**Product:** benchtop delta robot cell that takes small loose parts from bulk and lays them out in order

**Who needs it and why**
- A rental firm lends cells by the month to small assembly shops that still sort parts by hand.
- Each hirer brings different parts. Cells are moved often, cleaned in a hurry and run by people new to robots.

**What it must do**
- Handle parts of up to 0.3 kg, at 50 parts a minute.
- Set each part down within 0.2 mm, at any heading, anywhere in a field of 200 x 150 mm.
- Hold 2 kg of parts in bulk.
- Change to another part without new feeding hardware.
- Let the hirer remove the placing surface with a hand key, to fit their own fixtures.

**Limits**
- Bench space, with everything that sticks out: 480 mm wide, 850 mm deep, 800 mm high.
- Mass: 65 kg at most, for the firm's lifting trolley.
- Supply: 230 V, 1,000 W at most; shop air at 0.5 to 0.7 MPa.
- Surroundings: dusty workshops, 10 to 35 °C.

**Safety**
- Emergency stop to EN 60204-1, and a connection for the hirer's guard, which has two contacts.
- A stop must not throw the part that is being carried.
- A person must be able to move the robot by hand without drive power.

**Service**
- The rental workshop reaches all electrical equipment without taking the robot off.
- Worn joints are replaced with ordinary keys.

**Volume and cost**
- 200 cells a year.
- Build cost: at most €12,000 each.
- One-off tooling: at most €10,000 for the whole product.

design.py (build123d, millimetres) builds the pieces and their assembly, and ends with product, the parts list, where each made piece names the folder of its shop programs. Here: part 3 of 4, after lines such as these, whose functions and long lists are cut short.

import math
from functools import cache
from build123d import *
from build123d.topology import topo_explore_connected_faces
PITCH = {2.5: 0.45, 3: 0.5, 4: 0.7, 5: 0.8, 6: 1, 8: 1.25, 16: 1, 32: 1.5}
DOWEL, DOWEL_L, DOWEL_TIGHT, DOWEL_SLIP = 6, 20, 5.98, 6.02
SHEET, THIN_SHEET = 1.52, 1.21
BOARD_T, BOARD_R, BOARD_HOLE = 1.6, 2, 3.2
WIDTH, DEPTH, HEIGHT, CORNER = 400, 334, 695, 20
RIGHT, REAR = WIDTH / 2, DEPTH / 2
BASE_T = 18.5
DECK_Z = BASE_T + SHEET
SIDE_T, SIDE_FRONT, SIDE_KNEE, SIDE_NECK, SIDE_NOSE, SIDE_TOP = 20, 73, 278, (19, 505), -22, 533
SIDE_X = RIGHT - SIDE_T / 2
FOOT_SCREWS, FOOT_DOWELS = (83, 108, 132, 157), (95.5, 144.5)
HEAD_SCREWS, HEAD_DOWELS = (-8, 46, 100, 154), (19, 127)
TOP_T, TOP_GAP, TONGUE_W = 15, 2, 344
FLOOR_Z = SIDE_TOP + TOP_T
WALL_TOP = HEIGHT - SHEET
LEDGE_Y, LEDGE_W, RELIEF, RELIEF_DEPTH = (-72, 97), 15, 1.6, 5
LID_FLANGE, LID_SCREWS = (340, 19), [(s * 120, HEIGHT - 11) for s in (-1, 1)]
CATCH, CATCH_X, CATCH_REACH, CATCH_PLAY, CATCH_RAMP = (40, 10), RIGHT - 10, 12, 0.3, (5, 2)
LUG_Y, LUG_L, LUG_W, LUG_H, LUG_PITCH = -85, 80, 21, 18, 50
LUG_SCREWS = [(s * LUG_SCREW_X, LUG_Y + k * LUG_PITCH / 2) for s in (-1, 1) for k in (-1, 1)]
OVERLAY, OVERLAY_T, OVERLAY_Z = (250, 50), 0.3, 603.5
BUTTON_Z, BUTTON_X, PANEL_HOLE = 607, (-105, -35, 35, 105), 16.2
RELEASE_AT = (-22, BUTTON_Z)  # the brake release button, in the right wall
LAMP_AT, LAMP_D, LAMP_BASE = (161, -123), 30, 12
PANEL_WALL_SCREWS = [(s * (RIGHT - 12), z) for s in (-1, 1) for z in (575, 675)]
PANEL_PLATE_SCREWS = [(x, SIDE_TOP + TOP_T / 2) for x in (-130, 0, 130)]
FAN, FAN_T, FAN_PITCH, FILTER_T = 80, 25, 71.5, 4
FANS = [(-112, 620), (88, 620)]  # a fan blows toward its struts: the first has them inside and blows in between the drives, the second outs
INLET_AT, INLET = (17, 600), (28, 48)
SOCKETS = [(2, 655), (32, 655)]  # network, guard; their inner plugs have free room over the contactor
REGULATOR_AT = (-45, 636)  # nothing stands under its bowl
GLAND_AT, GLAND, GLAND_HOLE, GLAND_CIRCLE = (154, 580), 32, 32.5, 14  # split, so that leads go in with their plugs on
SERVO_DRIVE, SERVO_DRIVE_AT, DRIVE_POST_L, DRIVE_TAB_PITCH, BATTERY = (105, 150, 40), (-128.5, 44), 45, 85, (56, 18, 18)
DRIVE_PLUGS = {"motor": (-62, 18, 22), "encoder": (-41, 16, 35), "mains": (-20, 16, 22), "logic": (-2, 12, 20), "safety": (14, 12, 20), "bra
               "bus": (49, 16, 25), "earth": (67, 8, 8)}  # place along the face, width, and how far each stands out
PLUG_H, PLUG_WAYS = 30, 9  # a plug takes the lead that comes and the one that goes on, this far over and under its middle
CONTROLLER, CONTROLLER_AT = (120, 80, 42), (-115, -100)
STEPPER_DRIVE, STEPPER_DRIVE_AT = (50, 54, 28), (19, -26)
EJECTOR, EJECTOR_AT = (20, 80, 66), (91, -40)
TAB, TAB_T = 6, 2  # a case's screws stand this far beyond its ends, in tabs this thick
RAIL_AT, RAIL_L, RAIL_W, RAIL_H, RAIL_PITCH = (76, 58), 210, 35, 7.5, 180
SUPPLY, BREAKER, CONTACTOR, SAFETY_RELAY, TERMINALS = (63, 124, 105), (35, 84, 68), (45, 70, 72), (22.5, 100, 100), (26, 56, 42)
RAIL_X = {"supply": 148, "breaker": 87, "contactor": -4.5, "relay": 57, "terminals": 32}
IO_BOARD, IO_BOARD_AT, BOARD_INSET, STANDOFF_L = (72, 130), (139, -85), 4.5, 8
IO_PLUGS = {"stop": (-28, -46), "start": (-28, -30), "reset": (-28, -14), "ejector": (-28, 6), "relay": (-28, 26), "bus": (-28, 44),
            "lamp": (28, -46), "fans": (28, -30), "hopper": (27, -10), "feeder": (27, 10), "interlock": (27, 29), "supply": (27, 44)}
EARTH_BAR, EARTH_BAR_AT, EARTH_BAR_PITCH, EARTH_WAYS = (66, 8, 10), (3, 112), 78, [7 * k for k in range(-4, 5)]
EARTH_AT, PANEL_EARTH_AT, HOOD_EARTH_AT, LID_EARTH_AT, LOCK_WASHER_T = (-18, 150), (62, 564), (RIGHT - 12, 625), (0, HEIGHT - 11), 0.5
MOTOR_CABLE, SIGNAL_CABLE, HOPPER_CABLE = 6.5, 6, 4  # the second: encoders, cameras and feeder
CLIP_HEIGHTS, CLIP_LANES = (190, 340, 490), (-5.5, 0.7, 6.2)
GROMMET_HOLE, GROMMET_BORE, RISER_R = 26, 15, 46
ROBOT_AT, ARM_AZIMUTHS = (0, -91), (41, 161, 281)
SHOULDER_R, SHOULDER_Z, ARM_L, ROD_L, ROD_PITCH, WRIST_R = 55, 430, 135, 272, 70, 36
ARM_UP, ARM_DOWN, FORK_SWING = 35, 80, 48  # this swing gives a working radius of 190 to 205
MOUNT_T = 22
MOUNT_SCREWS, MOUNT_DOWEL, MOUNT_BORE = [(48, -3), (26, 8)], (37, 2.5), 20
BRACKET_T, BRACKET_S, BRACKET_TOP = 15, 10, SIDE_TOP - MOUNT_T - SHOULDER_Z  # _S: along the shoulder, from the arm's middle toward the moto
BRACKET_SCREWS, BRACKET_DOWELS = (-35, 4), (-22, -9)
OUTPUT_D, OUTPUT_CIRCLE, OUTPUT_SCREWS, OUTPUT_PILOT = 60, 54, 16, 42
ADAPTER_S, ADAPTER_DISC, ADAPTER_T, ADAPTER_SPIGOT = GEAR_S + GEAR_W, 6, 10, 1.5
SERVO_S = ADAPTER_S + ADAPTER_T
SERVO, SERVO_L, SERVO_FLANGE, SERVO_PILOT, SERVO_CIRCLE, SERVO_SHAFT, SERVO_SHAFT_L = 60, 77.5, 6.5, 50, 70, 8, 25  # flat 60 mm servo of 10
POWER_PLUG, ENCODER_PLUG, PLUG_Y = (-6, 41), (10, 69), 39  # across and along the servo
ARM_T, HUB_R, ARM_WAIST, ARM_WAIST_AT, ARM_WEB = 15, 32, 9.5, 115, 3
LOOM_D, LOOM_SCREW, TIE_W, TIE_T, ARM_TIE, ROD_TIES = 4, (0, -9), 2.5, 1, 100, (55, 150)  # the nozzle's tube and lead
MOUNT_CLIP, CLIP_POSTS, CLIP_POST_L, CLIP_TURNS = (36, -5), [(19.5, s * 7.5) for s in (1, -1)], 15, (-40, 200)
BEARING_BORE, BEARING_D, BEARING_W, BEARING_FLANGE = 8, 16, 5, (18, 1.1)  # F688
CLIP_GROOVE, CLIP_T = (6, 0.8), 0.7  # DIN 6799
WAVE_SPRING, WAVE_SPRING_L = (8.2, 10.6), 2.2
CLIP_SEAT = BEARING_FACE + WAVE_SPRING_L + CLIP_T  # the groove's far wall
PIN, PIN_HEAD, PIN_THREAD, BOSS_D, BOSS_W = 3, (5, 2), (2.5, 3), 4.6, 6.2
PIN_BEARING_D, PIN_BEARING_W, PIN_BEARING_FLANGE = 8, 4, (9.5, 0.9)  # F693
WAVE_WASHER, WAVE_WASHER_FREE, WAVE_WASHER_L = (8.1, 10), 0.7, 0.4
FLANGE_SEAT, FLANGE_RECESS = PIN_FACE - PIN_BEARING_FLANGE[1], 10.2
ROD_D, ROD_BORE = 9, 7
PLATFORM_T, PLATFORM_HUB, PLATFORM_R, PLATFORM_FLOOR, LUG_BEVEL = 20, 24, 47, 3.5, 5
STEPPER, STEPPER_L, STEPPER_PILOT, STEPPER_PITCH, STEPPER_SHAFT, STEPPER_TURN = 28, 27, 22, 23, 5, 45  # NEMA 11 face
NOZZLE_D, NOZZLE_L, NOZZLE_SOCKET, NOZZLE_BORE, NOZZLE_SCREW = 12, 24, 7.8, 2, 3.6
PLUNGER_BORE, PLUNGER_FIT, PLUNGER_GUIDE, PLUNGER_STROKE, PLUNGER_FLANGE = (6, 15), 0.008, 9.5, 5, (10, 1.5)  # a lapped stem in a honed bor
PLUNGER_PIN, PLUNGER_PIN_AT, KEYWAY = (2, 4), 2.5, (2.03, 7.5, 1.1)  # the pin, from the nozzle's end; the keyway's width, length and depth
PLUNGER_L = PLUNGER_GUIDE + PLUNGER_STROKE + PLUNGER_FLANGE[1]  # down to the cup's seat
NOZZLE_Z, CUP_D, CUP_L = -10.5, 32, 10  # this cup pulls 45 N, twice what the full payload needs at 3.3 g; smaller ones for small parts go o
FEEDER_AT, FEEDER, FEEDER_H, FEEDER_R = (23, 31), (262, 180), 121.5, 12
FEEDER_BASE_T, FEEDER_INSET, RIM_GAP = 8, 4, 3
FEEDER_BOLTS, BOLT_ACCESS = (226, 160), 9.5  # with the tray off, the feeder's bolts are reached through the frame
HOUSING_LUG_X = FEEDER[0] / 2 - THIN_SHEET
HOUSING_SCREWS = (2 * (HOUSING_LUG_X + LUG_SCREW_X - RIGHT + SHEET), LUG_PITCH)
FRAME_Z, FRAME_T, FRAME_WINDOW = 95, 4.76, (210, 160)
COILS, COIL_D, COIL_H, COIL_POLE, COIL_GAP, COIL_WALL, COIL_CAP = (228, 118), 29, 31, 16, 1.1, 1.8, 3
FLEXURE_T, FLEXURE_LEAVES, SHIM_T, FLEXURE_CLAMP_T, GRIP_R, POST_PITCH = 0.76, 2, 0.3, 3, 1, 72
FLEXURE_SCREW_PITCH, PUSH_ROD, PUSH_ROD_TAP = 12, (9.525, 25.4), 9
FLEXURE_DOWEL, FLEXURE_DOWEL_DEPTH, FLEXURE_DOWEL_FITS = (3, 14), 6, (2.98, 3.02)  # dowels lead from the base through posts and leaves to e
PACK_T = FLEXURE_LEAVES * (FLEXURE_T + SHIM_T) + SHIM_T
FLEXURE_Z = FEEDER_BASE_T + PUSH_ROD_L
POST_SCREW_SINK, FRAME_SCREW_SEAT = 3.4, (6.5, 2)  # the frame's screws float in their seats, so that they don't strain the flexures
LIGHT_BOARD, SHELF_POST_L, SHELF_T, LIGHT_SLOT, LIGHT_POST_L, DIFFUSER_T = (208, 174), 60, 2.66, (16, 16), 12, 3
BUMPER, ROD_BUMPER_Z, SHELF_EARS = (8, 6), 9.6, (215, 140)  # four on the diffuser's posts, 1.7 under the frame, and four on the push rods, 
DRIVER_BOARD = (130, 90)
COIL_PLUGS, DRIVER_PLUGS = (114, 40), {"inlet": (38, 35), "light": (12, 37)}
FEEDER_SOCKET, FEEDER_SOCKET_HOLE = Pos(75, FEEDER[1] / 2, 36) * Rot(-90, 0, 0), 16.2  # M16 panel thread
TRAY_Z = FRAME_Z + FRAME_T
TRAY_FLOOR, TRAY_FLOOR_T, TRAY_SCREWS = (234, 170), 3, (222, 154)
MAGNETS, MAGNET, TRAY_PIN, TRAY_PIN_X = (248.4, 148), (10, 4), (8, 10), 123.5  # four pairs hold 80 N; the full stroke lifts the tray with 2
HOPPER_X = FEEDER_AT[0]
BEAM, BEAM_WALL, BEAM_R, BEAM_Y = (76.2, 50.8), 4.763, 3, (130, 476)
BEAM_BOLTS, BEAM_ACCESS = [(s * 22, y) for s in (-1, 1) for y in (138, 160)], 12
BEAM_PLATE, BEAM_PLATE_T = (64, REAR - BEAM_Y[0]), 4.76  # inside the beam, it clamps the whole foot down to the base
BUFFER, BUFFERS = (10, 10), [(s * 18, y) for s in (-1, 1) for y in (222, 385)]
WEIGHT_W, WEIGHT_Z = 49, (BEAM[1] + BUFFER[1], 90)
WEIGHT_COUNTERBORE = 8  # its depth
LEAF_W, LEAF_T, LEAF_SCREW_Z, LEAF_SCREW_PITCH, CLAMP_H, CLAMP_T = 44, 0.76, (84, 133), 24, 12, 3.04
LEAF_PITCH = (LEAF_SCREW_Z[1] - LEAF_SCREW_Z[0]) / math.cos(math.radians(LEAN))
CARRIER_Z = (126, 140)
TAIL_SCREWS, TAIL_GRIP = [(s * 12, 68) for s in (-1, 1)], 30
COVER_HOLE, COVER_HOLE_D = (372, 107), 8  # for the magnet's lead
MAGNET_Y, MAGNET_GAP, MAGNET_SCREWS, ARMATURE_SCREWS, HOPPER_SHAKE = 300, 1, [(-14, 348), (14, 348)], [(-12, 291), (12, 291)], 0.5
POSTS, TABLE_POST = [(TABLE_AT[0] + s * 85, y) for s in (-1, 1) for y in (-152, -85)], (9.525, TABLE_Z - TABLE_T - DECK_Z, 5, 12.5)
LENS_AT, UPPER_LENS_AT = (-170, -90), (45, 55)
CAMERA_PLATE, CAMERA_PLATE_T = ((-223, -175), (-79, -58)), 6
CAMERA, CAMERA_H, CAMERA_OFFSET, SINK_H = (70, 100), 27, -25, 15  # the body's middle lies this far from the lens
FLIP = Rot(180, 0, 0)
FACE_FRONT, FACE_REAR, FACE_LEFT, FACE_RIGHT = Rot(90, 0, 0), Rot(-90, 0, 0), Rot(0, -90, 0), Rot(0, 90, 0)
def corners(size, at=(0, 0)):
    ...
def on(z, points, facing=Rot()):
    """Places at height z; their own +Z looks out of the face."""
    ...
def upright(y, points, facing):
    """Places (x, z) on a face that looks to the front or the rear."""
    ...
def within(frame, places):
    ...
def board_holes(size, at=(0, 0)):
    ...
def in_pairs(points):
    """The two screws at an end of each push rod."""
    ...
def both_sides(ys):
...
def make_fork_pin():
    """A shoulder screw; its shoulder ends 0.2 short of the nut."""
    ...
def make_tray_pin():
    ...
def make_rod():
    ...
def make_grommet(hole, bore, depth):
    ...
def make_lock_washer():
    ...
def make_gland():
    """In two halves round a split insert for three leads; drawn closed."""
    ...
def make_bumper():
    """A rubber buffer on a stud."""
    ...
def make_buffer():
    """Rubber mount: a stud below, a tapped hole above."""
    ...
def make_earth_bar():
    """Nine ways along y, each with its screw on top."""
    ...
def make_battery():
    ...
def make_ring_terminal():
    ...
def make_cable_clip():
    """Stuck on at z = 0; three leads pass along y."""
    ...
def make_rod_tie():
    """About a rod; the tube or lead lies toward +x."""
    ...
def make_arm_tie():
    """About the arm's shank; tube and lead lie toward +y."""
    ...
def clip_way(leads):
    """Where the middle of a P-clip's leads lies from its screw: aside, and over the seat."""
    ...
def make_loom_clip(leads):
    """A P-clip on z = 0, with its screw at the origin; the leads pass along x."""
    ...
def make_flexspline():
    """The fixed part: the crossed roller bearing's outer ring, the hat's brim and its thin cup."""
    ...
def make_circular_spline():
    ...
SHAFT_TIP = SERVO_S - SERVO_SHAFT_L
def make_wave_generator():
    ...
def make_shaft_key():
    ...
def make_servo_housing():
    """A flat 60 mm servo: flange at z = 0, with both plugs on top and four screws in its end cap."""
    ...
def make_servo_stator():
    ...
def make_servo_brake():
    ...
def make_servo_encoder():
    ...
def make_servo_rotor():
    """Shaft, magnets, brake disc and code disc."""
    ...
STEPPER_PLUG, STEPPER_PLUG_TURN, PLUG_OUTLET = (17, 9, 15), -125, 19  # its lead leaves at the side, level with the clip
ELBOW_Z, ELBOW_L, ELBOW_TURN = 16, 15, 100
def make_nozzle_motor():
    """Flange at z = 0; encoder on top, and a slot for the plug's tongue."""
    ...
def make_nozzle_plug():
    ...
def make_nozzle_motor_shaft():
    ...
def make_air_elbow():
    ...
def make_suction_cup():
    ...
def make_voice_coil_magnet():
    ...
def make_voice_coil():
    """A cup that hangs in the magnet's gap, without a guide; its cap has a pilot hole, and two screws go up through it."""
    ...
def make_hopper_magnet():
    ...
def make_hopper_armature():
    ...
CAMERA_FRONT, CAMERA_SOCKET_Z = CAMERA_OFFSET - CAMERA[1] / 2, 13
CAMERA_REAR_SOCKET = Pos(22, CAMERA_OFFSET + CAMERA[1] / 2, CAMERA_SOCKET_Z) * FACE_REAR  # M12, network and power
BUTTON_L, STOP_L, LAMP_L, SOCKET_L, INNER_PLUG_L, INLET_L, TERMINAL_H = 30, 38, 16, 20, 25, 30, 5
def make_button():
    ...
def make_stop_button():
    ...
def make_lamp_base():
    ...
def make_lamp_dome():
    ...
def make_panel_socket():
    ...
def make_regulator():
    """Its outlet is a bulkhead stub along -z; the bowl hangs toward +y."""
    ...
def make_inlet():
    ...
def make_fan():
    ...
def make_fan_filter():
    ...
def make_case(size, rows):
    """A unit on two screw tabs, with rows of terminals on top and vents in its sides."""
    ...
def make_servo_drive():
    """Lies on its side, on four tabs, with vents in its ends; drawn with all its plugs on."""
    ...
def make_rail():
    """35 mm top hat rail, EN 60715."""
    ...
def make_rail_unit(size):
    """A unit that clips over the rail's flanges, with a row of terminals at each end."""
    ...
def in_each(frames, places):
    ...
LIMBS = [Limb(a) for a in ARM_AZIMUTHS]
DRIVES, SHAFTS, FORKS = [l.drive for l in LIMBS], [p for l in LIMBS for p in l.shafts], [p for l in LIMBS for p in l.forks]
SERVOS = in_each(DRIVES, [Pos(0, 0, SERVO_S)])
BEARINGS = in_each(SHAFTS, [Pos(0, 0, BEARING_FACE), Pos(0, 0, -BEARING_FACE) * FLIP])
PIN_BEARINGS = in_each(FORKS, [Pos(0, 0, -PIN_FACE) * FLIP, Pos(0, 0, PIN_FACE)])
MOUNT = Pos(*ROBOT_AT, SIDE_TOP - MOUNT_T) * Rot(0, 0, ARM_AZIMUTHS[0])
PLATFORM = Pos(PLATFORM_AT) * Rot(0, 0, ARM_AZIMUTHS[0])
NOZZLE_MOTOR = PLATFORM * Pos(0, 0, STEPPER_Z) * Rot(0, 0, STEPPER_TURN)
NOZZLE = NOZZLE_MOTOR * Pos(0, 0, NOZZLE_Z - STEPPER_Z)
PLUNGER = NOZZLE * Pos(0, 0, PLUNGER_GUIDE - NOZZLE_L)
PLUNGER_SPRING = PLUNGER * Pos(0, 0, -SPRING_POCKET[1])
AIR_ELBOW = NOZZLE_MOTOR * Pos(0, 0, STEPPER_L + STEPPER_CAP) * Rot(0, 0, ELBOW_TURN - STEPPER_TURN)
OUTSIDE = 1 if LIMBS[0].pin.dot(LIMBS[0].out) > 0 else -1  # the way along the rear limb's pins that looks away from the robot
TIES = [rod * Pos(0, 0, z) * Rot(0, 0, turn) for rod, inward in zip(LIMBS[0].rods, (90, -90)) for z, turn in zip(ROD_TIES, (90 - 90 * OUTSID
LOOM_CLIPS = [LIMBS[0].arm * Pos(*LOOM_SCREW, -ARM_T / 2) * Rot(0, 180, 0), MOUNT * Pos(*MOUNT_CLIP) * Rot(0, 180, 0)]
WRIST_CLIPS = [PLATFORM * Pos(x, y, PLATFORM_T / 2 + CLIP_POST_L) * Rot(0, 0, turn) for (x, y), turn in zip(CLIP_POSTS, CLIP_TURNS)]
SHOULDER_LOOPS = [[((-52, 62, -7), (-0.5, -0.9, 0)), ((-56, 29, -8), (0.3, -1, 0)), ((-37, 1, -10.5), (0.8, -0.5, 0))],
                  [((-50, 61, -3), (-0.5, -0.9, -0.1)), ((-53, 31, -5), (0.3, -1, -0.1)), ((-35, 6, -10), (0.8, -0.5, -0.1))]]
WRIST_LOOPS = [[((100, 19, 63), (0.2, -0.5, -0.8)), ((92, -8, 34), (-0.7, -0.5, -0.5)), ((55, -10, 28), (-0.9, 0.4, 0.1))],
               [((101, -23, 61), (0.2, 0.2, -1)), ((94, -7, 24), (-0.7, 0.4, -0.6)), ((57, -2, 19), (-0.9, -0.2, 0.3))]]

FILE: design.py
TUBE_BEND = ((7, 28, 33), (-0.8, 0.3, 0.7))  # between its clip and the elbow
FEED = Pos(*FEEDER_AT, DECK_Z)
HOPPER = Pos(HOPPER_X, 0, DECK_Z)
LOWER_CAMERA = Pos(*LENS_AT, DECK_Z + CAMERA_PLATE_T)
CAMERAS = [LOWER_CAMERA, UPPER_CAMERA]
SHELF_Z = FEEDER_BASE_T + SHELF_POST_L
LIGHT_Z = SHELF_Z + SHELF_T
DIFFUSER_Z = LIGHT_Z + BOARD_T + LIGHT_POST_L
PACK_TOP, COIL_TOP = FLEXURE_Z + PACK_T, FLEXURE_Z - FLEXURE_CLAMP_T
SHIM_HEIGHTS = [FLEXURE_Z + k * (SHIM_T + FLEXURE_T) for k in range(FLEXURE_LEAVES + 1)]
ROD_BUMPERS = [Pos(x, y, PACK_TOP + ROD_BUMPER_Z) * (FACE_RIGHT if x < 0 else FACE_LEFT) * Pos(0, 0, PUSH_ROD[0] / 2) for x, y in FLEXURE_ENDS]
DRIVER_Z, IO_Z = FEEDER_BASE_T + STANDOFF_L, FLOOR_Z + STANDOFF_L
PANEL_Y, FRONT_Y = REAR + SHEET, -REAR - OVERLAY_T
BUTTONS = upright(FRONT_Y, [(x, BUTTON_Z) for x in BUTTON_X], FACE_FRONT)
RELEASE = Pos(RIGHT, *RELEASE_AT) * FACE_RIGHT
PANEL_NUTS = [*upright(SHEET - REAR, [(x, BUTTON_Z) for x in BUTTON_X], FACE_REAR), Pos(*LAMP_AT, WALL_TOP) * FLIP, *upright(REAR, [*SOCKETS, REGULATOR_AT], FACE_FRONT),
              FEED * FEEDER_SOCKET * Pos(0, 0, -THIN_SHEET) * FLIP, RELEASE * Pos(0, 0, -SHEET) * FLIP]
RAIL = {name: Pos(x, RAIL_AT[1], FLOOR_Z) for name, x in RAIL_X.items()}
EARTH_POINTS = [*on(FLOOR_Z, [EARTH_AT]), *upright(REAR, [PANEL_EARTH_AT], FACE_FRONT), *upright(REAR - SHEET, [HOOD_EARTH_AT, LID_EARTH_AT], FACE_FRONT)]
RING_TERMINALS = [point * Pos(0, 0, LOCK_WASHER_T) * Rot(0, 0, turn) for point, turn in zip(EARTH_POINTS, (0, -90, 0, -90))]
DRIVE_HEIGHTS = [FLOOR_Z + k * (TAB_T + DRIVE_POST_L) for k in range(3)]  # for the front, the rear and the left shoulder
SERVO_DRIVES = [Pos(*SERVO_DRIVE_AT, z) for z in DRIVE_HEIGHTS]
BATTERIES = [drive * Pos(0, -(SERVO_DRIVE[1] + BATTERY[1]) / 2, SERVO_DRIVE[2] / 2) for drive in SERVO_DRIVES]
TABLE_POSTS = [Pos(x, y, DECK_Z) * Rot(0, 0, turn) for (x, y), turn in zip(POSTS, (180, 90, 0, 90))]  # each set screw looks to the table's nearest edge
DRIVE_LANES = {"motor": (37, 30, 22), "encoder": (31, 26, 25)}  # how far from its plug each drive's cable turns
CONTROLLER_ROWS, SMALL_ROWS = (0, 25), (-16, 16)


# ================================================================ cables
def lead(d, finish, *points, body="frame"):
    """A cable along straight runs through the points, each corner bent to 3.2 diameters."""
    p = [Vector(*q) for q in points]
    ways = [(b - a).normalized() for a, b in zip(p, p[1:])]
    through = [(p[0], ways[0])]
    for corner, before, after in zip(p[1:-1], ways, ways[1:]):
        cut = 3.2 * d * math.tan(math.radians(before.get_angle(after)) / 2)
        through += [(corner - before * cut, before), (corner + after * cut, after)]
    through.append((p[-1], ways[-1]))
    kept = [through[0], *(b for a, b in zip(through, through[1:]) if (b[0] - a[0]).dot(b[1]) > 0.5)]
    return {"d": d, "finish": finish, "through": [[body, tuple(at), tuple(way)] for at, way in kept]}


def hop(d, finish, a, b, z=HEIGHT - 12):
    """From one upright terminal over to another."""
    return lead(d, finish, a, (*a[:2], z), (*b[:2], z), b)


def rail_terminal(name, size, row, x=0):
    return (RAIL_X[name] + x, RAIL_AT[1] + row * (size[1] / 2 - 8), FLOOR_Z + RAIL_H + size[2] + TERMINAL_H)


def case_terminal(size, at, row, x=0):
    return (at[0] + x, at[1] + row, FLOOR_Z + size[2] + TERMINAL_H)


def drive_plug(k, name, way=0, clear=0):
    """Where a lead leaves a servo drive's plug."""
    y, _, out = DRIVE_PLUGS[name]
    return spot(SERVO_DRIVES[k], SERVO_DRIVE[0] / 2 + out + clear, y, SERVO_DRIVE[2] / 2 + way * PLUG_WAYS)


def io_plug(name):
    return (IO_BOARD_AT[0] + IO_PLUGS[name][0], IO_BOARD_AT[1] + IO_PLUGS[name][1], IO_Z + BOARD_T)


def spot(frame, *point):
    return tuple((frame * Pos(*point)).position)

def cabinet_cables():
    black, grey, yellow, bus, earth, air = "black rubber", "grey plastic", "yellow plastic", "#7a4fa0 plastic", "green plastic", "#7fb2e5 plastic"
    roof, reset = HEIGHT - 12, BUTTON_X[2] - 3.5
    controller = lambda row, x: case_terminal(CONTROLLER, CONTROLLER_AT, CONTROLLER_ROWS[row], x)
    stepper = lambda row, x: case_terminal(STEPPER_DRIVE, STEPPER_DRIVE_AT, SMALL_ROWS[row], x)
    ejector = lambda row, x: case_terminal(EJECTOR, EJECTOR_AT, SMALL_ROWS[row], x)
    supply, breaker, contactor, relay, terminals = (lambda row, x=0, n=n, s=s: rail_terminal(n, s, row, x) for n, s in zip(RAIL_X, (SUPPLY, BREAKER, CONTACTOR, SAFETY_RELAY, TERMINALS)))
    bar = lambda k, out: (EARTH_BAR_AT[0] + EARTH_WAYS[k], EARTH_BAR_AT[1] + out, FLOOR_Z + EARTH_BAR[2] / 2)
    barrels = [spot(place, 0, -12, 2.1) for place in RING_TERMINALS]
    above = lambda p, z=roof: (*p[:2], z)
    from_rear = lambda d, finish, at, room, to: lead(d, finish, (at[0], PANEL_Y - SOCKET_L, at[1]), *[(at[0], PANEL_Y - SOCKET_L - room - 3.4 * d, z) for z in (at[1], roof)], above(to), to)
    chained = (("mains", grey), ("logic", black), ("safety", yellow), ("brake", black), ("bus", bus))
    to_drives = lambda name, *start: lead(4, dict(chained)[name], *start, above(start[-1]), drive_plug(2, name, 1, 18), drive_plug(2, name, 1))
    release = lambda y, clear=0: spot(RELEASE, 0, y, -BUTTON_L - clear)
    cables = [
        lead(4, grey, (INLET_AT[0], PANEL_Y - INLET_L, 615), (INLET_AT[0], 124, 615), (INLET_AT[0], 124, roof), above(breaker(1)), breaker(1)),
        lead(2.5, earth, (INLET_AT[0], PANEL_Y - INLET_L, 585), (INLET_AT[0], 129, 585), bar(6, 17), bar(6, 0)),
        lead(2.5, earth, bar(1, 0), bar(1, 12), (*EARTH_AT[:1], 132, barrels[0][2]), barrels[0]),
        lead(2.5, earth, bar(7, 0), bar(7, 22), (bar(7, 0)[0], *barrels[1][1:]), barrels[1]),
        lead(2.5, earth, bar(8, 0), bar(8, 14), (175, *bar(8, 14)[1:]), (barrels[2][0], 140, 575), (*barrels[2][:2], 592), barrels[2]),
        lead(2.5, earth, bar(0, 0), bar(0, 20), above(bar(0, 20), 672), (-95, 132, 672), (-95, *barrels[3][1:]), barrels[3]),  # with slack to lift the lid by 150
        *[lead(2.5, earth, bar(k + 2, 0), bar(k + 2, -13), above(bar(k + 2, -13), drive_plug(k, "earth", 1)[2]), drive_plug(k, "earth", 1, 15), drive_plug(k, "earth", 1)) for k in range(3)],
        lead(2.5, earth, bar(5, 0), bar(5, -13), above(bar(5, -13)), above(supply(1, 20)), supply(1, 20)),
        hop(4, grey, breaker(-1, -8), supply(1, 10)),
        hop(4, grey, breaker(-1, 8), contactor(1)),
        to_drives("mains", contactor(-1, 10)),
        hop(5, black, supply(-1, 10), terminals(-1, -6)),
        hop(4, black, terminals(-1, 0), controller(1, 45)),
        hop(4, black, terminals(-1, 6), io_plug("supply")),
        hop(4, black, terminals(1, 0), relay(1, -5)),
        to_drives("logic", terminals(1, -6)),
        to_drives("safety", relay(-1, -6)),
        lead(3, black, terminals(1, 6), above(terminals(1, 6)), (104, -12, roof), above(release(3, 14)), release(3, 14), release(3)),
        to_drives("brake", release(-3), release(-3, 22)),
        *[lead(4, finish, drive_plug(k + 1, name, -1), drive_plug(k + 1, name, -1, 14), drive_plug(k, name, 1, 14), drive_plug(k, name, 1)) for name, finish in chained for k in range(2)],
        hop(3, yellow, relay(1, -2), contactor(1, 14)),
        hop(4, yellow, relay(-1, -3), stepper(1, 15)),
        hop(4, yellow, relay(-1, 3), io_plug("interlock")),
        hop(3, black, relay(-1, 0), io_plug("relay")),
        lead(4, yellow, (BUTTON_X[3], FRONT_Y + STOP_L, BUTTON_Z), (BUTTON_X[3], -108, BUTTON_Z), (BUTTON_X[3], -108, roof), above(relay(-1, 6)), relay(-1, 6)),
        lead(3, yellow, (reset, FRONT_Y + BUTTON_L, BUTTON_Z), (reset, -112, BUTTON_Z), (reset, -112, roof), above(relay(1, 2)), relay(1, 2)),
        from_rear(3, yellow, SOCKETS[1], INNER_PLUG_L, relay(1, 6)),
        from_rear(4, bus, SOCKETS[0], INNER_PLUG_L, controller(1, 52)),
        hop(4, bus, controller(0, 30), stepper(1, -12)),
        to_drives("bus", stepper(1, -3)),
        *[lead(2.5, black, *[spot(battery, x, y, -7) for x, y in ((BATTERY[0] / 2, -5), (81, -5), (81, 35))]) for battery in BATTERIES],  # to the side of the encoder's plug
        hop(3, grey, controller(0, 45), io_plug("bus")),
        hop(3, black, io_plug("ejector"), ejector(0, -4), 640),
        lead(3, black, (*LAMP_AT, HEIGHT - LAMP_L), (*LAMP_AT, 650), (150, -25, 650), (150, -25, 610), above(io_plug("lamp"), 610), io_plug("lamp")),  # with slack to lift the lid by 150
        from_rear(6, air, REGULATOR_AT, 0, ejector(1, 3)),
    ]
    for x, name, z in zip(BUTTON_X, ("stop", "start", "reset"), (642, 636, 630)):
        plug = io_plug(name)
        aside = [(plug[0] + 12, plug[1], z), (plug[0] + 12, plug[1], 595), above(plug, 575)] if name == "stop" else [above(plug, z)]
        cables.append(lead(3, black, (x, FRONT_Y + BUTTON_L, BUTTON_Z), (x, -124, BUTTON_Z), (x, -124, z), *aside, plug))
    for x, z in FANS:
        top = (x + 25, REAR - FAN_T / 2, z + FAN / 2)
        cables.append(lead(2.5, black, top, above(top), above(io_plug("fans")), io_plug("fans")))
    # Each motor's two cables rise through its grommet and run level to its drive; the front one's pass behind the buttons
    for servo, k in zip(SERVOS, (1, 2, 0)):
        for (x, z), length, d, name, side in ((POWER_PLUG, 16, MOTOR_CABLE, "motor", -3.3), (ENCODER_PLUG, 12, SIGNAL_CABLE, "encoder", 3.3)):
            riser, plug, lane = spot(servo, RISER_R - SHOULDER_R + side, PLUG_Y, -2), drive_plug(k, name), drive_plug(k, name, 0, DRIVE_LANES[name][k])
            over = [above(riser, 587 + side), (lane[0], -100, 587 + side), (lane[0], -55, lane[2])] if k == 0 else [above(riser, plug[2])] if k == 1 else [above(riser, plug[2] - 38)]
            cables.append(lead(d, black, spot(servo, x, PLUG_Y, z - length / 2 - 12), spot(servo, x, PLUG_Y, -2), above(riser, SIDE_TOP - 10), *over, lane, plug))
    socket, hole = spot(UPPER_CAMERA, 18, CAMERA_FRONT + 12, SINK_H + CAMERA_SOCKET_Z + 1), spot(SERVOS[1], RISER_R - SHOULDER_R, 0, 3.8)[:2]
    cables.append(lead(SIGNAL_CABLE, bus, socket, (-56, *socket[1:]), (-56, 20, socket[2]), (*hole, socket[2]), (*hole, 565), (-46, -26, 590), (-62, -56, 636), above(controller(1, 30), 636), controller(1, 30)))

    # Lower camera, feeder and hopper: behind the right side plate and in through the gland
    floor, behind = DECK_Z + 3.6, REAR + 4.7
    camera, socket = spot(LOWER_CAMERA * Pos(0, 0, SINK_H) * CAMERA_REAR_SOCKET, 0, 0, -6), spot(FEED * FEEDER_SOCKET, 0, 0, -6)
    magnet = spot(HOPPER, 0, MAGNET_Y + MAGNET_GAP + 36, COVER_HOLE[1])
    lanes = [SIDE_X + x for x in CLIP_LANES]
    starts = [
        [camera, (camera[0], -40, camera[2]), (camera[0], 0, floor), (camera[0], 125.5, floor), (150, 125.5, floor), (150, 205, floor), (lanes[0], 205, floor + 40), (lanes[0], behind, 120)],
        [socket, (socket[0], 215, socket[2]), (lanes[1], 215, socket[2]), (lanes[1], behind, 140)],
        [magnet, (magnet[0], COVER_HOLE[0], magnet[2]), (magnet[0] + 70, COVER_HOLE[0], magnet[2]), (lanes[2], 210, magnet[2]), (lanes[2], behind, 160)],
    ]
    for start, x, (u, v), end, d, finish in zip(starts, lanes, GLAND_WAYS, (controller(1, 10), io_plug("feeder"), io_plug("hopper")), (SIGNAL_CABLE, SIGNAL_CABLE, HOPPER_CABLE), (bus, black, black)):
        gx, gz = GLAND_AT[0] + u, GLAND_AT[1] + v
        cables.append(lead(d, finish, *start, (x, behind, 514), (gx, 232, 538), (gx, 232, gz), (gx, 135, gz), (gx, 135, roof), above(end), end))

    # Inside the feeder
    plugs = DRIVER_Z + BOARD_T
    inlet, socket = spot(FEED, *DRIVER_PLUGS["inlet"], plugs), spot(FEED * FEEDER_SOCKET, 0, 0, -SOCKET_L)
    cables.append(lead(4, black, inlet, (*inlet[:2], socket[2]), (socket[0], socket[1] - 20, socket[2]), socket))
    for (x, y), (px, py) in zip(corners(COILS), corners(COIL_PLUGS)):
        z, side = COIL_TOP - COIL_CAP / 2, math.copysign(COIL_POLE / 2 + COIL_GAP + COIL_WALL, y)
        for finish, apart in (("red plastic", 1.25), (black, -1.25)):
            across = -apart * math.copysign(1, x * y)
            way = ((px, py + apart, plugs), (px, py + apart, z + 10), (x + across, py + apart, z), (x + across, y - side, z))
            cable = lead(1.4, finish, *[spot(FEED, *p) for p in way])
            cable["through"][-1][0] = "tray"
            cables.append(cable)
    cables.append(lead(2.5, black, *[spot(FEED, *p) for p in ((*DRIVER_PLUGS["light"], plugs), (*DRIVER_PLUGS["light"], 48), (0, 0, 48), (0, 0, LIGHT_Z))]))

    # The nozzle's tube and lead hang in a loop from the clip under the mount to the one on the rear arm's axis. They are tied to the arm and to a rod each,
    # with a loop at elbow and wrist, and each passes a clip over the platform before it reaches its fitting
    limb = LIMBS[0]
    plug = NOZZLE_MOTOR * Rot(0, 0, STEPPER_PLUG_TURN) * Pos(PLUG_OUTLET, STEPPER_PLUG[1] / 2, STEPPER_L + STEPPER_PLUG[2] / 2) * FACE_REAR
    mouth = AIR_ELBOW * Pos(ELBOW_L, 0, ELBOW_Z) * FACE_RIGHT
    beside, over = -ARM_T / 2 - 1 - LOOM_D / 2, ARM_WAIST + 0.5 + LOOM_D / 2
    for k, (source, end) in enumerate(((ejector(1, -4), mouth), (stepper(0, 18), plug))):
        s, rod, (upper, lower) = 2 * k - 1, f"rod 1{'ab'[k]}", TIES[2 * k:2 * k + 2]
        lane, tied = s * LOOM_D / 2, ((ROD_D + LOOM_D) / 2, 0, 0)
        hole = tuple(Vector(*GROMMETS[3], SIDE_TOP - 2) + limb.axis * 1.1 * lane)
        cable = lead(LOOM_D, black, source, above(source, 650), above(hole, 650), hole)
        cable["through"] += [[body, spot(frame, *at), tuple((Vector(spot(frame, *way)) - frame.position).normalized())] for body, frame, at, way in (
            *[("frame", LOOM_CLIPS[1], (x, clip_way(2)[0] - lane, clip_way(2)[1]), (1, 0, 0)) for x in (-4, 4)],
            *[("frame", limb.drive, at, way) for at, way in SHOULDER_LOOPS[k]],
            ("arm 1", limb.arm, (-4, lane, beside), (1, 0, 0)),
            ("arm 1", limb.arm, (4, lane, beside), (1, 0, 0)),
            ("arm 1", limb.arm, (60, 19 + 1.1 * lane, beside + 2 + lane), (1, 0, 0.25)),
            ("arm 1", limb.arm, (ARM_TIE, over, lane), (1, 0, 0)),
            ("arm 1", limb.arm, (ARM_L, 21, s * 9), (1, 0, s * 0.4)),
            ("elbow shaft 1", limb.shafts[0], (OUTSIDE * 26, -10, s * 26), (0, -1, s * 0.3)),
            (rod, upper, tied, (0, 0, 1)),
            (rod, upper * Pos(0, 0, (ROD_TIES[1] - ROD_TIES[0]) / 2) * Rot(0, 0, -45 * s * OUTSIDE), tied, (0, 0, 1)),
            (rod, lower, tied, (0, 0, 1)),
            *[(body, PLATFORM, at, way) for body, (at, way) in zip((rod, rod, "platform"), WRIST_LOOPS[k])],
            *[("platform", WRIST_CLIPS[k], (s * x, *clip_way(1)), (s, 0, 0)) for x in (-4, 4)],
            *([("platform", PLATFORM, *TUBE_BEND)] if k == 0 else []),
            ("platform", end, (0, 0, 0), (0, 0, -1)))]
        cables.append(cable)
    return cables


# ================================================================ names, joints and order
def copies(name, count, batch=0):
    return [f"{name}-{batch * count + k + 1}" for k in range(count)]


def one(*names, number=1):
    return [f"{name}-{number}" for name in names]


def put(names, way=None, travel=60):
    step = {"put": [names] if isinstance(names, str) else names}
    return {**step, "from": tuple(way), "travel": travel} if way is not None else step


def group(name, *steps):
    return {"group": name, "steps": list(steps)}


TOP, BELOW, FRONT, BACK, LEFT_SIDE, RIGHT_SIDE = (0, 0, 1), (0, 0, -1), (0, -1, 0), (0, 1, 0), (-1, 0, 0), (1, 0, 0)
LEAF_OUT = leaf_seats(0)[0].z_axis.direction
GEAR_PARTS = ("Gear flexspline", "Gear circular spline", "Gear wave generator")
SERVO_PARTS = ("Servo housing", "Servo stator", "Servo brake", "Servo encoder", "Servo rotor")


def shaft_body(n):
    return [*one("Cross shaft", "Shaft clip", "Wave spring", number=n + 1), *copies("Bearing inner ring", 2, n), *copies("Fork bearing inner ring", 4, n), *copies("Fork pin", 2, n), *copies("Fork nut, thread lock", 2, n)]


def shaft_steps(n):
    """Bearings, cross shaft, wave spring and clip go into an arm's tip or a lug of the platform."""
    limb = LIMBS[n // 2]
    return [*[put(one("Bearing outer ring", "Bearing inner ring", number=2 * n + k + 1), limb.axis * s, 10) for k, s in enumerate((1, -1))],
            put(f"Cross shaft-{n + 1}", limb.axis, 60), put(f"Wave spring-{n + 1}", -limb.axis, 30), put(f"Shaft clip-{n + 1}", CLIPS[n].x_axis.direction * -1, 12)]


def drive_steps(k):
    s, n = LIMBS[k].axis, k + 1
    return [
        group(f"servo {n}", put(one(*SERVO_PARTS, number=n)), put(f"Shaft key-{n}", TOP, 10)),
        group(f"arm {n}", put(f"Upper arm-{n}"), *shaft_steps(2 * k), *([put("Loom clip-1", -s, 10), put("Clip screw, thread lock-1", -s, 12)] if k == 0 else [])),
        group(f"drive {n}", put(f"Drive bracket-{n}"), put(copies("Bracket dowel", 2, k), TOP, 15), put(one(*GEAR_PARTS, number=n), s, 30), put(f"Adapter O-ring-{n}", s, 10),
              put(f"Motor adapter-{n}", s, 10), put(copies("Gear screw, thread lock", 8, k), s, 35), put(f"Servo O-ring-{n}", s, 10), put(f"@servo {n}", s, 40), put(copies("Servo screw, thread lock", 4, k), s, 85),
              put(f"Shaft end screw, thread lock-{n}", -s, 20), put(f"Arm O-ring-{n}", -s, 10), put(f"@arm {n}", -s, 20), put(copies("Arm screw, thread lock", OUTPUT_SCREWS, k), -s, 25)),
    ]


def rod_steps(k):
    """Each rod is bonded in its forks, which get their bearings; then it is slid over the shaft ends and pinned."""
    limb, steps = LIMBS[k], []
    bearing = lambda n: one("Fork bearing outer ring", "Fork bearing inner ring", number=n)
    for side in (0, 1):
        name, forks = f"rod {k + 1}{'ab'[side]}", (4 * k + side + 1, 4 * k + side + 3)
        fitted = [step for n in forks for step in (put(bearing(2 * n - 1), -limb.pin, 6), put(f"Wave washer-{n}", limb.pin, 6), put(bearing(2 * n), limb.pin, 6))]
        steps += [group(name, put(f"Rod-{2 * k + side + 1}"), put(f"Rod fork-{forks[0]}", -limb.rod, 15), put(f"Rod fork-{forks[1]}", limb.rod, 15), *fitted), put(f"@{name}", limb.axis * (2 * side - 1), 15)]
    pinned = lambda n: [put(copies("Fork pin", 2, n), limb.pin, 20), put(copies("Fork nut, thread lock", 2, n), -limb.pin, 4)]
    platform = [put("@platform", limb.rod, 20)] if k == 0 else []
    return [*steps, *pinned(2 * k), *platform, *pinned(2 * k + 1)]


def shims(k, level, posts):
    """A flexure's two shims of one layer, on its ends or on its posts."""
    return copies("Flexure shim", 2, 4 * level + 2 * posts + k)


def flexure_steps(k):
    """On the bench, a flexure's leaves and shims are stacked on its push rods' dowels, and the coils are screwed on."""
    rods = [group(f"push rod {n}", put(f"Push rod-{n}"), put(f"Flexure dowel-{n}", BELOW, 10), put(f"Frame bumper, locking patch-{n + 4}", way, 10)) for n, way in ((2 * k + 1, RIGHT_SIDE), (2 * k + 2, LEFT_SIDE))]
    under = [shims(k, 1, False) + shims(k, 1, True), f"Flexure-{k + 1}", shims(k, 0, False), copies("Flexure clamp", 2, k), copies("Voice coil", 2, k)]
    return [*rods, group(f"flexure {k + 1}", put(f"Flexure-{k + 3}"), put(shims(k, 2, False), TOP, 10), *[put(f"@push rod {2 * k + n}", TOP, 10) for n in (1, 2)],
                         *[put(names, BELOW, 10) for names in under], put(copies("Coil screw, thread lock", 4, k), BELOW, 48))]


def flexure_ends(k):
    """What moves with a flexure's two ends."""
    return [*(c for name in ("Push rod", "Flexure dowel", "Flexure clamp", "Voice coil") for c in copies(name, 2, k)), *(c for level in range(3) for c in shims(k, level, False)),
            *copies("Coil screw, thread lock", 4, k)]


def earthed(n):
    """Washer, ring terminal and nut go on an earth stud from inside the cabinet."""
    return [put(part, FRONT, 10) for part in (f"Toothed washer-{n}", f"Earth ring terminal-{n}", f"Earth nut-{n - 1}")]


def limb_bodies(k):
    n = k + 1
    fork = lambda n: [*one("Rod fork", "Wave washer", number=n + 1), *copies("Fork bearing outer ring", 2, n)]
    rod = lambda side: [f"Rod-{2 * k + side + 1}", *fork(4 * k + side), *fork(4 * k + side + 2)]
    loom = [one("Loom clip", "Clip screw, thread lock", "Arm cable tie"), copies("Rod cable tie", 2), copies("Rod cable tie", 2, 1)] if k == 0 else [[], [], []]
    return {
        f"arm {n}": [*one("Upper arm", "Gear circular spline", "Arm O-ring", number=n), *copies("Arm screw, thread lock", OUTPUT_SCREWS, k), *copies("Bearing outer ring", 2, 2 * k), *loom[0]],
        f"rotor {n}": one("Servo rotor", "Shaft key", "Gear wave generator", "Shaft end screw, thread lock", number=n),
        f"elbow shaft {n}": shaft_body(2 * k), f"rod {n}a": rod(0) + loom[1], f"rod {n}b": rod(1) + loom[2], f"wrist shaft {n}": shaft_body(2 * k + 1),
    }


def hinge(name, on_body, moves, at, axis, swing=None):
    joint = {"name": name, "type": "hinge", "on": on_body, "moves": moves, "at": tuple(at), "axis": tuple(axis)}
    return {**joint, "range": swing} if swing else joint


def limb_joints(k):
    limb, n, swing = LIMBS[k], k + 1, [-FORK_SWING, FORK_SWING]
    return [
        hinge(f"shoulder {n}", "frame", f"arm {n}", limb.shoulder, limb.axis, [round(-ARM_DOWN - limb.lift), round(ARM_UP - limb.lift)]),
        hinge(f"rotor {n}", "frame", f"rotor {n}", limb.shoulder + limb.axis * SERVO_S, limb.axis),
        hinge(f"elbow {n}", f"arm {n}", f"elbow shaft {n}", limb.elbow, limb.axis),
        hinge(f"upper pin {n}a", f"elbow shaft {n}", f"rod {n}a", limb.pins[0], limb.pin, swing),
        hinge(f"upper pin {n}b", f"elbow shaft {n}", f"rod {n}b", limb.pins[1], limb.pin, swing),
        hinge(f"lower pin {n}a", f"rod {n}a", f"wrist shaft {n}", limb.pins[2], limb.pin, swing),
    ]


def reach(x, y, z):
    move = {}
    for n, limb in enumerate(LIMBS, 1):
        span = Vector(x, y, z + TOOL_DROP) + limb.out * WRIST_R - limb.shoulder
        r = span.dot(limb.out)
        lift = math.atan2(span.Z, r) + math.acos((span.length**2 + ARM_L**2 - ROD_L**2) / (2 * ARM_L * math.hypot(r, span.Z)))
        move[f"shoulder {n}"] = round(math.degrees(lift) - limb.lift, 2)
    return move


def glide(start, end, seconds, steps=3):
    """The cup's way along a straight line."""
    return [{"move": reach(*(Vector(start) + (Vector(end) - Vector(start)) * (k / steps))), "seconds": round(seconds / steps, 2), "steady": True} for k in range(1, steps + 1)]


def threads(male, d, places, start, end):
    return [{"male": male, "d": d, "pitch": PITCH.get(d, 0.794), "from": spot(p, 0, 0, start), "to": spot(p, 0, 0, end)} for p in places]


def made(folder, material, finish, **more):
    return {"folder": folder, "material": material, "finish": finish, **more}


def bought(name, finish, grams, material=None, **more):
    return {"bought": name, "finish": finish, "grams": grams, **({"material": material} if material else {}), **more}


def screw(name):
    return {"bought": name, "finish": "blackened steel"}


TOOL_DROP, TRAVEL_Z = NOZZLE_L - PLUNGER_GUIDE + PLUNGER_L + CUP_L - NOZZLE_Z, 165
CLIPS = in_each(SHAFTS, [Pos(0, 0, -CLIP_SEAT)])

if __name__ == "__main__":
    fork, shaft, push_rod, lug = make_rod_fork(), make_cross_shaft(), make_push_rod(), make_cabinet_lug()
    dowel, button = make_pin(DOWEL, DOWEL_L), make_button()
    each = lambda places, piece: [place * piece for place in places]
    assembly = Compound(children=[
        Location() * make_base_plate(),  # Base plate-1
        Pos(0, 0, BASE_T) * make_deck(),  # Deck-1
        Pos(-SIDE_X, 0, 0) * make_left_side_plate(),  # Left side plate-1
        Pos(SIDE_X, 0, 0) * make_right_side_plate(),  # Right side plate-1
        Pos(0, 0, SIDE_TOP) * make_top_plate(),  # Top plate-1
        *each(on(BASE_T - DOWEL_L / 2, both_sides(FOOT_DOWELS)), dowel),  # Foot dowel
        *each(on(SIDE_TOP - DOWEL_L / 2, both_sides(HEAD_DOWELS) + under_robot([MOUNT_DOWEL], ARM_AZIMUTHS[:2])), dowel),  # Head dowel
        *each(on(8.5, both_sides(FOOT_SCREWS), FLIP), make_cap_screw(8, 25)),  # Foot screw
        *each(on(FLOOR_Z, both_sides(HEAD_SCREWS)), make_cap_screw(8, 30)),  # Head screw
        *each(on(6, POSTS, FLIP), make_cap_screw(5, 20)),  # Post screw

        Location() * make_cabinet_wall(),  # Cabinet wall-1
        Location() * make_cabinet_top(),  # Cabinet top-1
        *each([Plane.YZ.offset(s * CATCH_X - SHEET / 2).location * Pos(LEDGE_Y[0], WALL_TOP) for s in (-1, 1)], make_lid_catch()),  # Lid catch
        *each([Pos(s * (RIGHT - SHEET), LUG_Y, FLOOR_Z) * Rot(0, 0, 90 - 90 * s) for s in (-1, 1)], lug),  # Cabinet lug
        *each(on(FLOOR_Z + SHEET, LUG_SCREWS) + upright(REAR - SHEET, PANEL_WALL_SCREWS + LID_SCREWS, FACE_FRONT) + within(FEED, on(FEEDER_BASE_T + SHEET, corners(HOUSING_SCREWS))), make_clinch_nut()),  # Clinch nut
        *each(on(SIDE_TOP + 4.5, LUG_SCREWS, FLIP), make_button_screw(4, 16)),  # Cabinet screw
        Pos(0, -REAR, OVERLAY_Z) * FACE_FRONT * make_overlay(),  # Overlay-1
        BUTTONS[0] * button,  # Stop button-1
        BUTTONS[1] * button,  # Start button-1
        BUTTONS[2] * button,  # Reset button-1
        BUTTONS[3] * make_stop_button(),  # Emergency stop-1
        RELEASE * button,  # Brake release button-1
        Pos(*LAMP_AT, HEIGHT) * make_lamp_base(),  # Lamp base-1
        Pos(*LAMP_AT, HEIGHT) * make_lamp_dome(),  # Lamp dome-1
        *each(PANEL_NUTS, make_nut(16, 19, 3)),  # Panel nut
        Pos(0, PANEL_Y, 0) * FACE_FRONT * make_rear_panel(),  # Rear panel-1
        *each(upright(PANEL_Y, PANEL_WALL_SCREWS + PANEL_PLATE_SCREWS + LID_SCREWS, FACE_REAR), make_button_screw(4, 8)),  # Panel screw
        *each(upright(REAR - FAN_T, FANS[:1], FACE_REAR) + upright(REAR, FANS[1:], FACE_FRONT), make_fan()),  # Fan
        *each(upright(PANEL_Y, FANS, FACE_REAR), make_fan_filter()),  # Fan filter
        *each(upright(PANEL_Y + FILTER_T, FAN_SCREWS, FACE_REAR), make_cap_screw(4, 35)),  # Fan screw, thread lock
        *each(upright(REAR - FAN_T, FAN_SCREWS, FACE_FRONT), make_nut(4, 7, 3.2)),  # Fan nut
        upright(PANEL_Y, [INLET_AT], FACE_REAR)[0] * make_inlet(),  # Mains inlet-1
        upright(PANEL_Y, SOCKETS, FACE_REAR)[0] * make_panel_socket(),  # Network socket-1
        upright(PANEL_Y, SOCKETS, FACE_REAR)[1] * make_panel_socket(),  # Guard socket-1
        upright(PANEL_Y, [REGULATOR_AT], FACE_REAR)[0] * make_regulator(),  # Filter regulator-1
        upright(PANEL_Y, [GLAND_AT], FACE_REAR)[0] * make_gland(),  # Cable gland-1
        upright(REAR, [GLAND_AT], FACE_FRONT)[0] * make_nut(GLAND, 36, 5),  # Gland nut-1
        *each(upright(REAR, [(SIDE_X, z) for z in CLIP_HEIGHTS], FACE_REAR), make_cable_clip()),  # Cable clip
        *each(on(FLOOR_Z, GROMMETS), make_grommet(GROMMET_HOLE, GROMMET_BORE, TOP_T)),  # Grommet
        *each(SERVO_DRIVES, make_servo_drive()),  # Servo drive
        *each([place for z in DRIVE_HEIGHTS[:2] for place in on(z + TAB_T, DRIVE_POSTS)], make_standoff(DRIVE_POST_L, 8, 4, 7)),  # Drive post
        *each(BATTERIES, make_battery()),  # Encoder battery
        Pos(*CONTROLLER_AT, FLOOR_Z) * make_case(CONTROLLER, CONTROLLER_ROWS),  # Controller-1
        Pos(*STEPPER_DRIVE_AT, FLOOR_Z) * make_case(STEPPER_DRIVE, SMALL_ROWS),  # Nozzle driver-1
        Pos(*EJECTOR_AT, FLOOR_Z) * make_case(EJECTOR, SMALL_ROWS),  # Vacuum ejector-1
        Pos(*RAIL_AT, FLOOR_Z) * make_rail(),  # DIN rail-1
        RAIL["supply"] * make_rail_unit(SUPPLY),  # Power supply-1
        RAIL["breaker"] * make_rail_unit(BREAKER),  # Circuit breaker-1
        RAIL["contactor"] * make_rail_unit(CONTACTOR),  # Contactor-1
        RAIL["relay"] * make_rail_unit(SAFETY_RELAY),  # Safety relay-1
        RAIL["terminals"] * make_rail_unit(TERMINALS),  # Terminal block-1
        Pos(*EARTH_BAR_AT, FLOOR_Z) * make_earth_bar(),  # Earth bar-1
        *each(on(FLOOR_Z + TAB_T, CASE_SCREWS + EARTH_BAR_SCREWS) + on(FLOOR_Z + 1, RAIL_SCREWS) + on(DRIVE_HEIGHTS[2] + TAB_T, DRIVE_POSTS), make_button_screw(4, 8)),  # Equipment screw
        *each(EARTH_POINTS, make_lock_washer()),  # Toothed washer
        *each(RING_TERMINALS, make_ring_terminal()),  # Earth ring terminal
        *each([RING_TERMINALS[0] * Pos(0, 0, 0.8), *upright(PANEL_Y, [PANEL_EARTH_AT], FACE_REAR)], make_button_screw(4, 8)),  # Earth screw
        *each(upright(REAR, [HOOD_EARTH_AT, LID_EARTH_AT], FACE_FRONT), make_clinch_stud()),  # Earth stud
        *each(in_each(RING_TERMINALS[1:], [Pos(0, 0, 0.8)]), make_nut(4, 7, 3.2)),  # Earth nut
        Pos(*IO_BOARD_AT, IO_Z) * make_io_board(),  # IO board-1
        *each(on(FLOOR_Z, board_holes(IO_BOARD, IO_BOARD_AT)) + within(FEED, on(FEEDER_BASE_T, board_holes(DRIVER_BOARD))), make_standoff(STANDOFF_L, 6)),  # Board standoff
        *each(on(IO_Z + BOARD_T, board_holes(IO_BOARD, IO_BOARD_AT)) + within(FEED, on(DRIVER_Z + BOARD_T, board_holes(DRIVER_BOARD))), make_button_screw(3, 6)),  # Board screw, thread lock

        MOUNT * make_robot_mount(),  # Robot mount-1
        *each(on(FLOOR_Z - 6.5, under_robot(MOUNT_SCREWS)), make_cap_screw(6, 20)),  # Mount screw, thread lock

        *each(in_each(DRIVES, [Pos(0, 0, BRACKET_S)]), make_drive_bracket()),  # Drive bracket
        *each(on(SIDE_TOP - 12, under_robot([(SHOULDER_R + x, BRACKET_MID) for x in BRACKET_SCREWS])), make_cap_screw(6, 20)),  # Bracket screw, thread lock
        *each(on(SIDE_TOP - MOUNT_T - DOWEL_L / 2, under_robot([(SHOULDER_R + x, BRACKET_MID) for x in BRACKET_DOWELS])), dowel),  # Bracket dowel
        *each(DRIVES, make_flexspline()),  # Gear flexspline
        *each([l.arm for l in LIMBS], make_circular_spline()),  # Gear circular spline
        *each(DRIVES, make_wave_generator()),  # Gear wave generator
        *each(in_each(DRIVES, [Pos(0, 0, ADAPTER_S - 0.45)]), make_o_ring(65, 1.5)),  # Adapter O-ring
        *each(in_each(DRIVES, [Pos(0, 0, ARM_T / 2 + 0.45)]), make_o_ring(45, 1.5)),  # Arm O-ring
        *each(in_each(SERVOS, [Pos(0, 0, -0.45)]), make_o_ring(SERVO_PILOT, 1.5)),  # Servo O-ring
        *each(in_each(DRIVES, [Pos(0, 0, ADAPTER_S)]), make_motor_adapter()),  # Motor adapter
        *each(in_each(DRIVES, on(ADAPTER_S + ADAPTER_DISC, GEAR_SCREWS)), make_cap_screw(3, 30)),  # Gear screw, thread lock
        *each(SERVOS, make_servo_housing()),  # Servo housing
        *each(SERVOS, make_servo_stator()),  # Servo stator
        *each(SERVOS, make_servo_brake()),  # Servo brake
        *each(SERVOS, make_servo_encoder()),  # Servo encoder
        *each(SERVOS, make_servo_rotor()),  # Servo rotor
        *each(DRIVES, make_shaft_key()),  # Shaft key
        *each(in_each(DRIVES, [Pos(0, 0, SHAFT_TIP - 3) * FLIP]), make_cap_screw(3, 8)),  # Shaft end screw, thread lock
        *each(in_each(SERVOS, on(SERVO_FLANGE, SERVO_SCREWS)), make_cap_screw(4, 12)),  # Servo screw, thread lock
        *each([l.arm for l in LIMBS], make_upper_arm()),  # Upper arm
        *each(in_each([l.arm for l in LIMBS], on(4 - ARM_T / 2, ARM_SCREWS, FLIP)), make_cap_screw(3, 16)),  # Arm screw, thread lock
        *each(SHAFTS, shaft),  # Cross shaft
        *each(BEARINGS, make_bearing_outer(BEARING_BORE, BEARING_D, BEARING_W, BEARING_FLANGE)),  # Bearing outer ring
        *each(BEARINGS, make_bearing_inner(BEARING_BORE, BEARING_D, BEARING_W)),  # Bearing inner ring
        *each(in_each(CLIPS, [Pos(0, 0, CLIP_T)]), make_wave_ring(WAVE_SPRING, WAVE_SPRING_L)),  # Wave spring
        *each(CLIPS, make_e_clip()),  # Shaft clip
        *each(FORKS, fork),  # Rod fork
        *each(PIN_BEARINGS, make_bearing_outer(PIN, PIN_BEARING_D, PIN_BEARING_W, PIN_BEARING_FLANGE)),  # Fork bearing outer ring
        *each(PIN_BEARINGS, make_bearing_inner(PIN, PIN_BEARING_D, PIN_BEARING_W)),  # Fork bearing inner ring
        *each(in_each(FORKS, [Pos(0, 0, FLANGE_SEAT - WAVE_WASHER_L)]), make_wave_ring(WAVE_WASHER, WAVE_WASHER_FREE)),  # Wave washer
        *each(PIN_BEARINGS[1::2], make_fork_pin()),  # Fork pin
        *each(PIN_BEARINGS[0::2], make_nut(2.5, 5, 2)),  # Fork nut, thread lock
        *each([p for l in LIMBS for p in l.rods], make_rod()),  # Rod
        *each(LOOM_CLIPS, make_loom_clip(2)),  # Loom clip
        *each(within(PLATFORM, on(PLATFORM_T / 2, CLIP_POSTS)), make_standoff(CLIP_POST_L, 6)),  # Clip post, thread lock
        *each(WRIST_CLIPS, make_loom_clip(1)),  # Wrist clip
        *each(in_each(LOOM_CLIPS, [Pos(0, 0, 2)]), make_button_screw(3, 8)),  # Clip screw, thread lock
        *each(in_each(WRIST_CLIPS, [Pos(0, 0, 2)]), make_button_screw(3, 6)),  # Wrist clip screw, thread lock
        LIMBS[0].arm * Pos(ARM_TIE, 0, 0) * FACE_RIGHT * make_arm_tie(),  # Arm cable tie-1
        *each(TIES, make_rod_tie()),  # Rod cable tie
        PLATFORM * make_platform(),  # Platform-1
        NOZZLE_MOTOR * make_nozzle_motor(),  # Nozzle motor-1
        NOZZLE_MOTOR * make_nozzle_motor_shaft(),  # Nozzle motor shaft-1
        *each(within(NOZZLE_MOTOR, on(-PLATFORM_FLOOR, STEPPER_SCREWS, FLIP)), make_sunk_screw(2.5, 6)),  # Nozzle motor screw, thread lock
        NOZZLE_MOTOR * Rot(0, 0, STEPPER_PLUG_TURN) * make_nozzle_plug(),  # Nozzle lead plug-1
        AIR_ELBOW * make_air_elbow(),  # Air elbow-1
        NOZZLE * make_nozzle(),  # Nozzle-1
        NOZZLE * Pos(0, 0, 0.5 - NOZZLE_SOCKET) * make_o_ring(2.8, 1),  # Nozzle O-ring-1
        NOZZLE * Pos(NOZZLE_D / 2, 0, -NOZZLE_SCREW) * FACE_RIGHT * make_set_screw(3, 4),  # Nozzle set screw, thread lock-1
        NOZZLE * Pos(NOZZLE_D / 2, 0, PLUNGER_PIN_AT - NOZZLE_L) * FACE_LEFT * make_pin(*PLUNGER_PIN),  # Plunger pin-1
        PLUNGER * make_plunger(),  # Plunger-1
        PLUNGER_SPRING * make_plunger_spring(),  # Plunger spring-1
        PLUNGER * Pos(0, 0, -PLUNGER_L) * make_suction_cup(),  # Suction cup-1

        FEED * make_feeder_base(),  # Feeder base-1
        FEED * make_feeder_housing(),  # Feeder housing-1
        *each([FEED * Rot(0, 0, turn) * Pos(HOUSING_LUG_X, 0, FEEDER_BASE_T) for turn in (180, 0)], lug),  # Housing lug
        FEED * FEEDER_SOCKET * make_panel_socket(),  # Feeder socket-1
        *each(within(FEED, on(FEEDER_BASE_T, corners(FEEDER_BOLTS))), make_cap_screw(5, 20)),  # Feeder bolt, thread lock
        *each(within(FEED, on(0, corners(HOUSING_SCREWS), FLIP)), make_sunk_screw(4, 16)),  # Housing screw, thread lock
        *each(within(FEED, on(FEEDER_BASE_T, FLEXURE_ENDS)), make_voice_coil_magnet()),  # Voice coil magnet
        *each(within(FEED, on(FEEDER_BASE_T, FLEXURE_ENDS)), make_voice_coil()),  # Voice coil
        *each(within(FEED, on(0, corners(COILS), FLIP)), make_sunk_screw(4, 12)),  # Shaker screw, thread lock
        *each(within(FEED, on(FEEDER_BASE_T, FLEXURE_POSTS)), push_rod),  # Flexure post
        *each(within(FEED, on(PACK_TOP, FLEXURE_ENDS)), push_rod),  # Push rod
        *each(within(FEED, on(PACK_TOP + FLEXURE_DOWEL_DEPTH, FLEXURE_ENDS, FLIP) + on(FLEXURE_Z - FLEXURE_DOWEL_DEPTH, FLEXURE_POSTS) + on(FEEDER_BASE_T + FLEXURE_DOWEL_DEPTH, FLEXURE_POSTS, FLIP)), make_pin(*FLEXURE_DOWEL)),  # Flexure dowel
        *each(within(FEED, [place for z in SHIM_HEIGHTS[:-1] for place in on(z + SHIM_T, FLEXURES)]), make_flexure()),  # Flexure
        *each(within(FEED, [place for z in SHIM_HEIGHTS for place in on(z, FLEXURE_ENDS + FLEXURE_POSTS)]), make_flexure_shim()),  # Flexure shim
        *each(within(FEED, on(COIL_TOP, FLEXURE_ENDS) + on(PACK_TOP, FLEXURE_POSTS)), make_flexure_clamp()),  # Flexure clamp
        *each(within(FEED, on(POST_SCREW_SINK, in_pairs(FLEXURE_POSTS), FLIP) + on(PACK_TOP + FLEXURE_CLAMP_T, in_pairs(FLEXURE_POSTS))), make_cap_screw(3, 12)),  # Flexure post screw, thread lock
        *each(within(FEED, on(COIL_TOP - COIL_CAP, in_pairs(FLEXURE_ENDS), FLIP)), make_button_screw(3, 16)),  # Coil screw, thread lock
        *each(within(FEED, on(TRAY_Z - FRAME_SCREW_SEAT[1], in_pairs(FLEXURE_ENDS))), make_button_screw(3, 10)),  # Frame screw, thread lock
        FEED * Pos(0, 0, DRIVER_Z) * make_driver_board(),  # Driver board-1
        *each(within(FEED, on(FEEDER_BASE_T, LIGHT_POSTS)), make_standoff(SHELF_POST_L, 6)),  # Shelf post
        FEED * Pos(0, 0, SHELF_Z) * make_light_shelf(),  # Light shelf-1
        FEED * Pos(0, 0, LIGHT_Z) * make_backlight_board(),  # Backlight board-1
        *each(within(FEED, on(LIGHT_Z + BOARD_T, LIGHT_POSTS)), make_standoff(LIGHT_POST_L, 9)),  # Diffuser post
        FEED * Pos(0, 0, DIFFUSER_Z) * make_diffuser(),  # Diffuser-1
        *each(within(FEED, on(DIFFUSER_Z + DIFFUSER_T, LIGHT_POSTS) + ROD_BUMPERS), make_bumper()),  # Frame bumper, locking patch
        FEED * Pos(0, 0, FRAME_Z) * make_shaker_frame(),  # Shaker frame-1
        *each(within(FEED, on(FRAME_Z, [(s * TRAY_PIN_X, 0) for s in (-1, 1)])), make_tray_pin()),  # Tray pin
        *each(within(FEED, on(TRAY_Z - MAGNET[1], corners(MAGNETS))), make_pin(*MAGNET, 0.02)),  # Frame magnet
        *each(within(FEED, on(TRAY_Z, corners(MAGNETS))), make_ring_magnet()),  # Tray magnet
        FEED * Pos(0, 0, TRAY_Z) * make_tray(),  # Tray-1
        FEED * Pos(0, 0, TRAY_Z) * make_tray_floor(),  # Tray floor-1
        *each(within(FEED, on(TRAY_Z, corners(TRAY_SCREWS) + corners(MAGNETS), FLIP)), make_sunk_screw(3, 10)),  # Tray screw, locking patch

        HOPPER * make_hopper_beam(),  # Hopper beam-1
        HOPPER * Pos(0, 0, BEAM_WALL) * make_beam_plate(),  # Beam plate-1
        *each(within(HOPPER, on(BEAM_WALL + BEAM_PLATE_T, BEAM_BOLTS)), make_cap_screw(6, 20)),  # Beam screw, thread lock
        *each(within(HOPPER, on(BEAM[1], BUFFERS)), make_buffer()),  # Rubber mount
        HOPPER * make_counterweight(),  # Counterweight-1
        *each(within(HOPPER, on(WEIGHT_Z[1] - WEIGHT_COUNTERBORE, BUFFERS)), make_cap_screw(4, 25)),  # Counterweight screw, thread lock
        HOPPER * make_tail_weight(),  # Tail weight-1
        *each(within(HOPPER, upright(TAIL_Y + TAIL_GRIP, TAIL_SCREWS, FACE_REAR)), make_cap_screw(6, 40)),  # Tail screw, thread lock
        HOPPER * make_hopper_magnet(),  # Hopper magnet-1
        HOPPER * make_hopper_armature(),  # Hopper armature-1
        *each(within(HOPPER, on(WEIGHT_Z[1] + 3, MAGNET_SCREWS)), make_cap_screw(4, 10)),  # Magnet screw, thread lock
        *each(within(HOPPER, on(CARRIER_Z[1] - 8, ARMATURE_SCREWS)), make_cap_screw(4, 12)),  # Armature screw, thread lock
        *each([HOPPER * seat * Pos(0, LEAF_PITCH / 2, 0) for seat in leaf_seats(0)], make_leaf_spring()),  # Leaf spring
        *each([HOPPER * seat * Pos(0, 0, LEAF_T) for level in (0, 1) for seat in leaf_seats(level)], make_leaf_clamp()),  # Leaf clamp
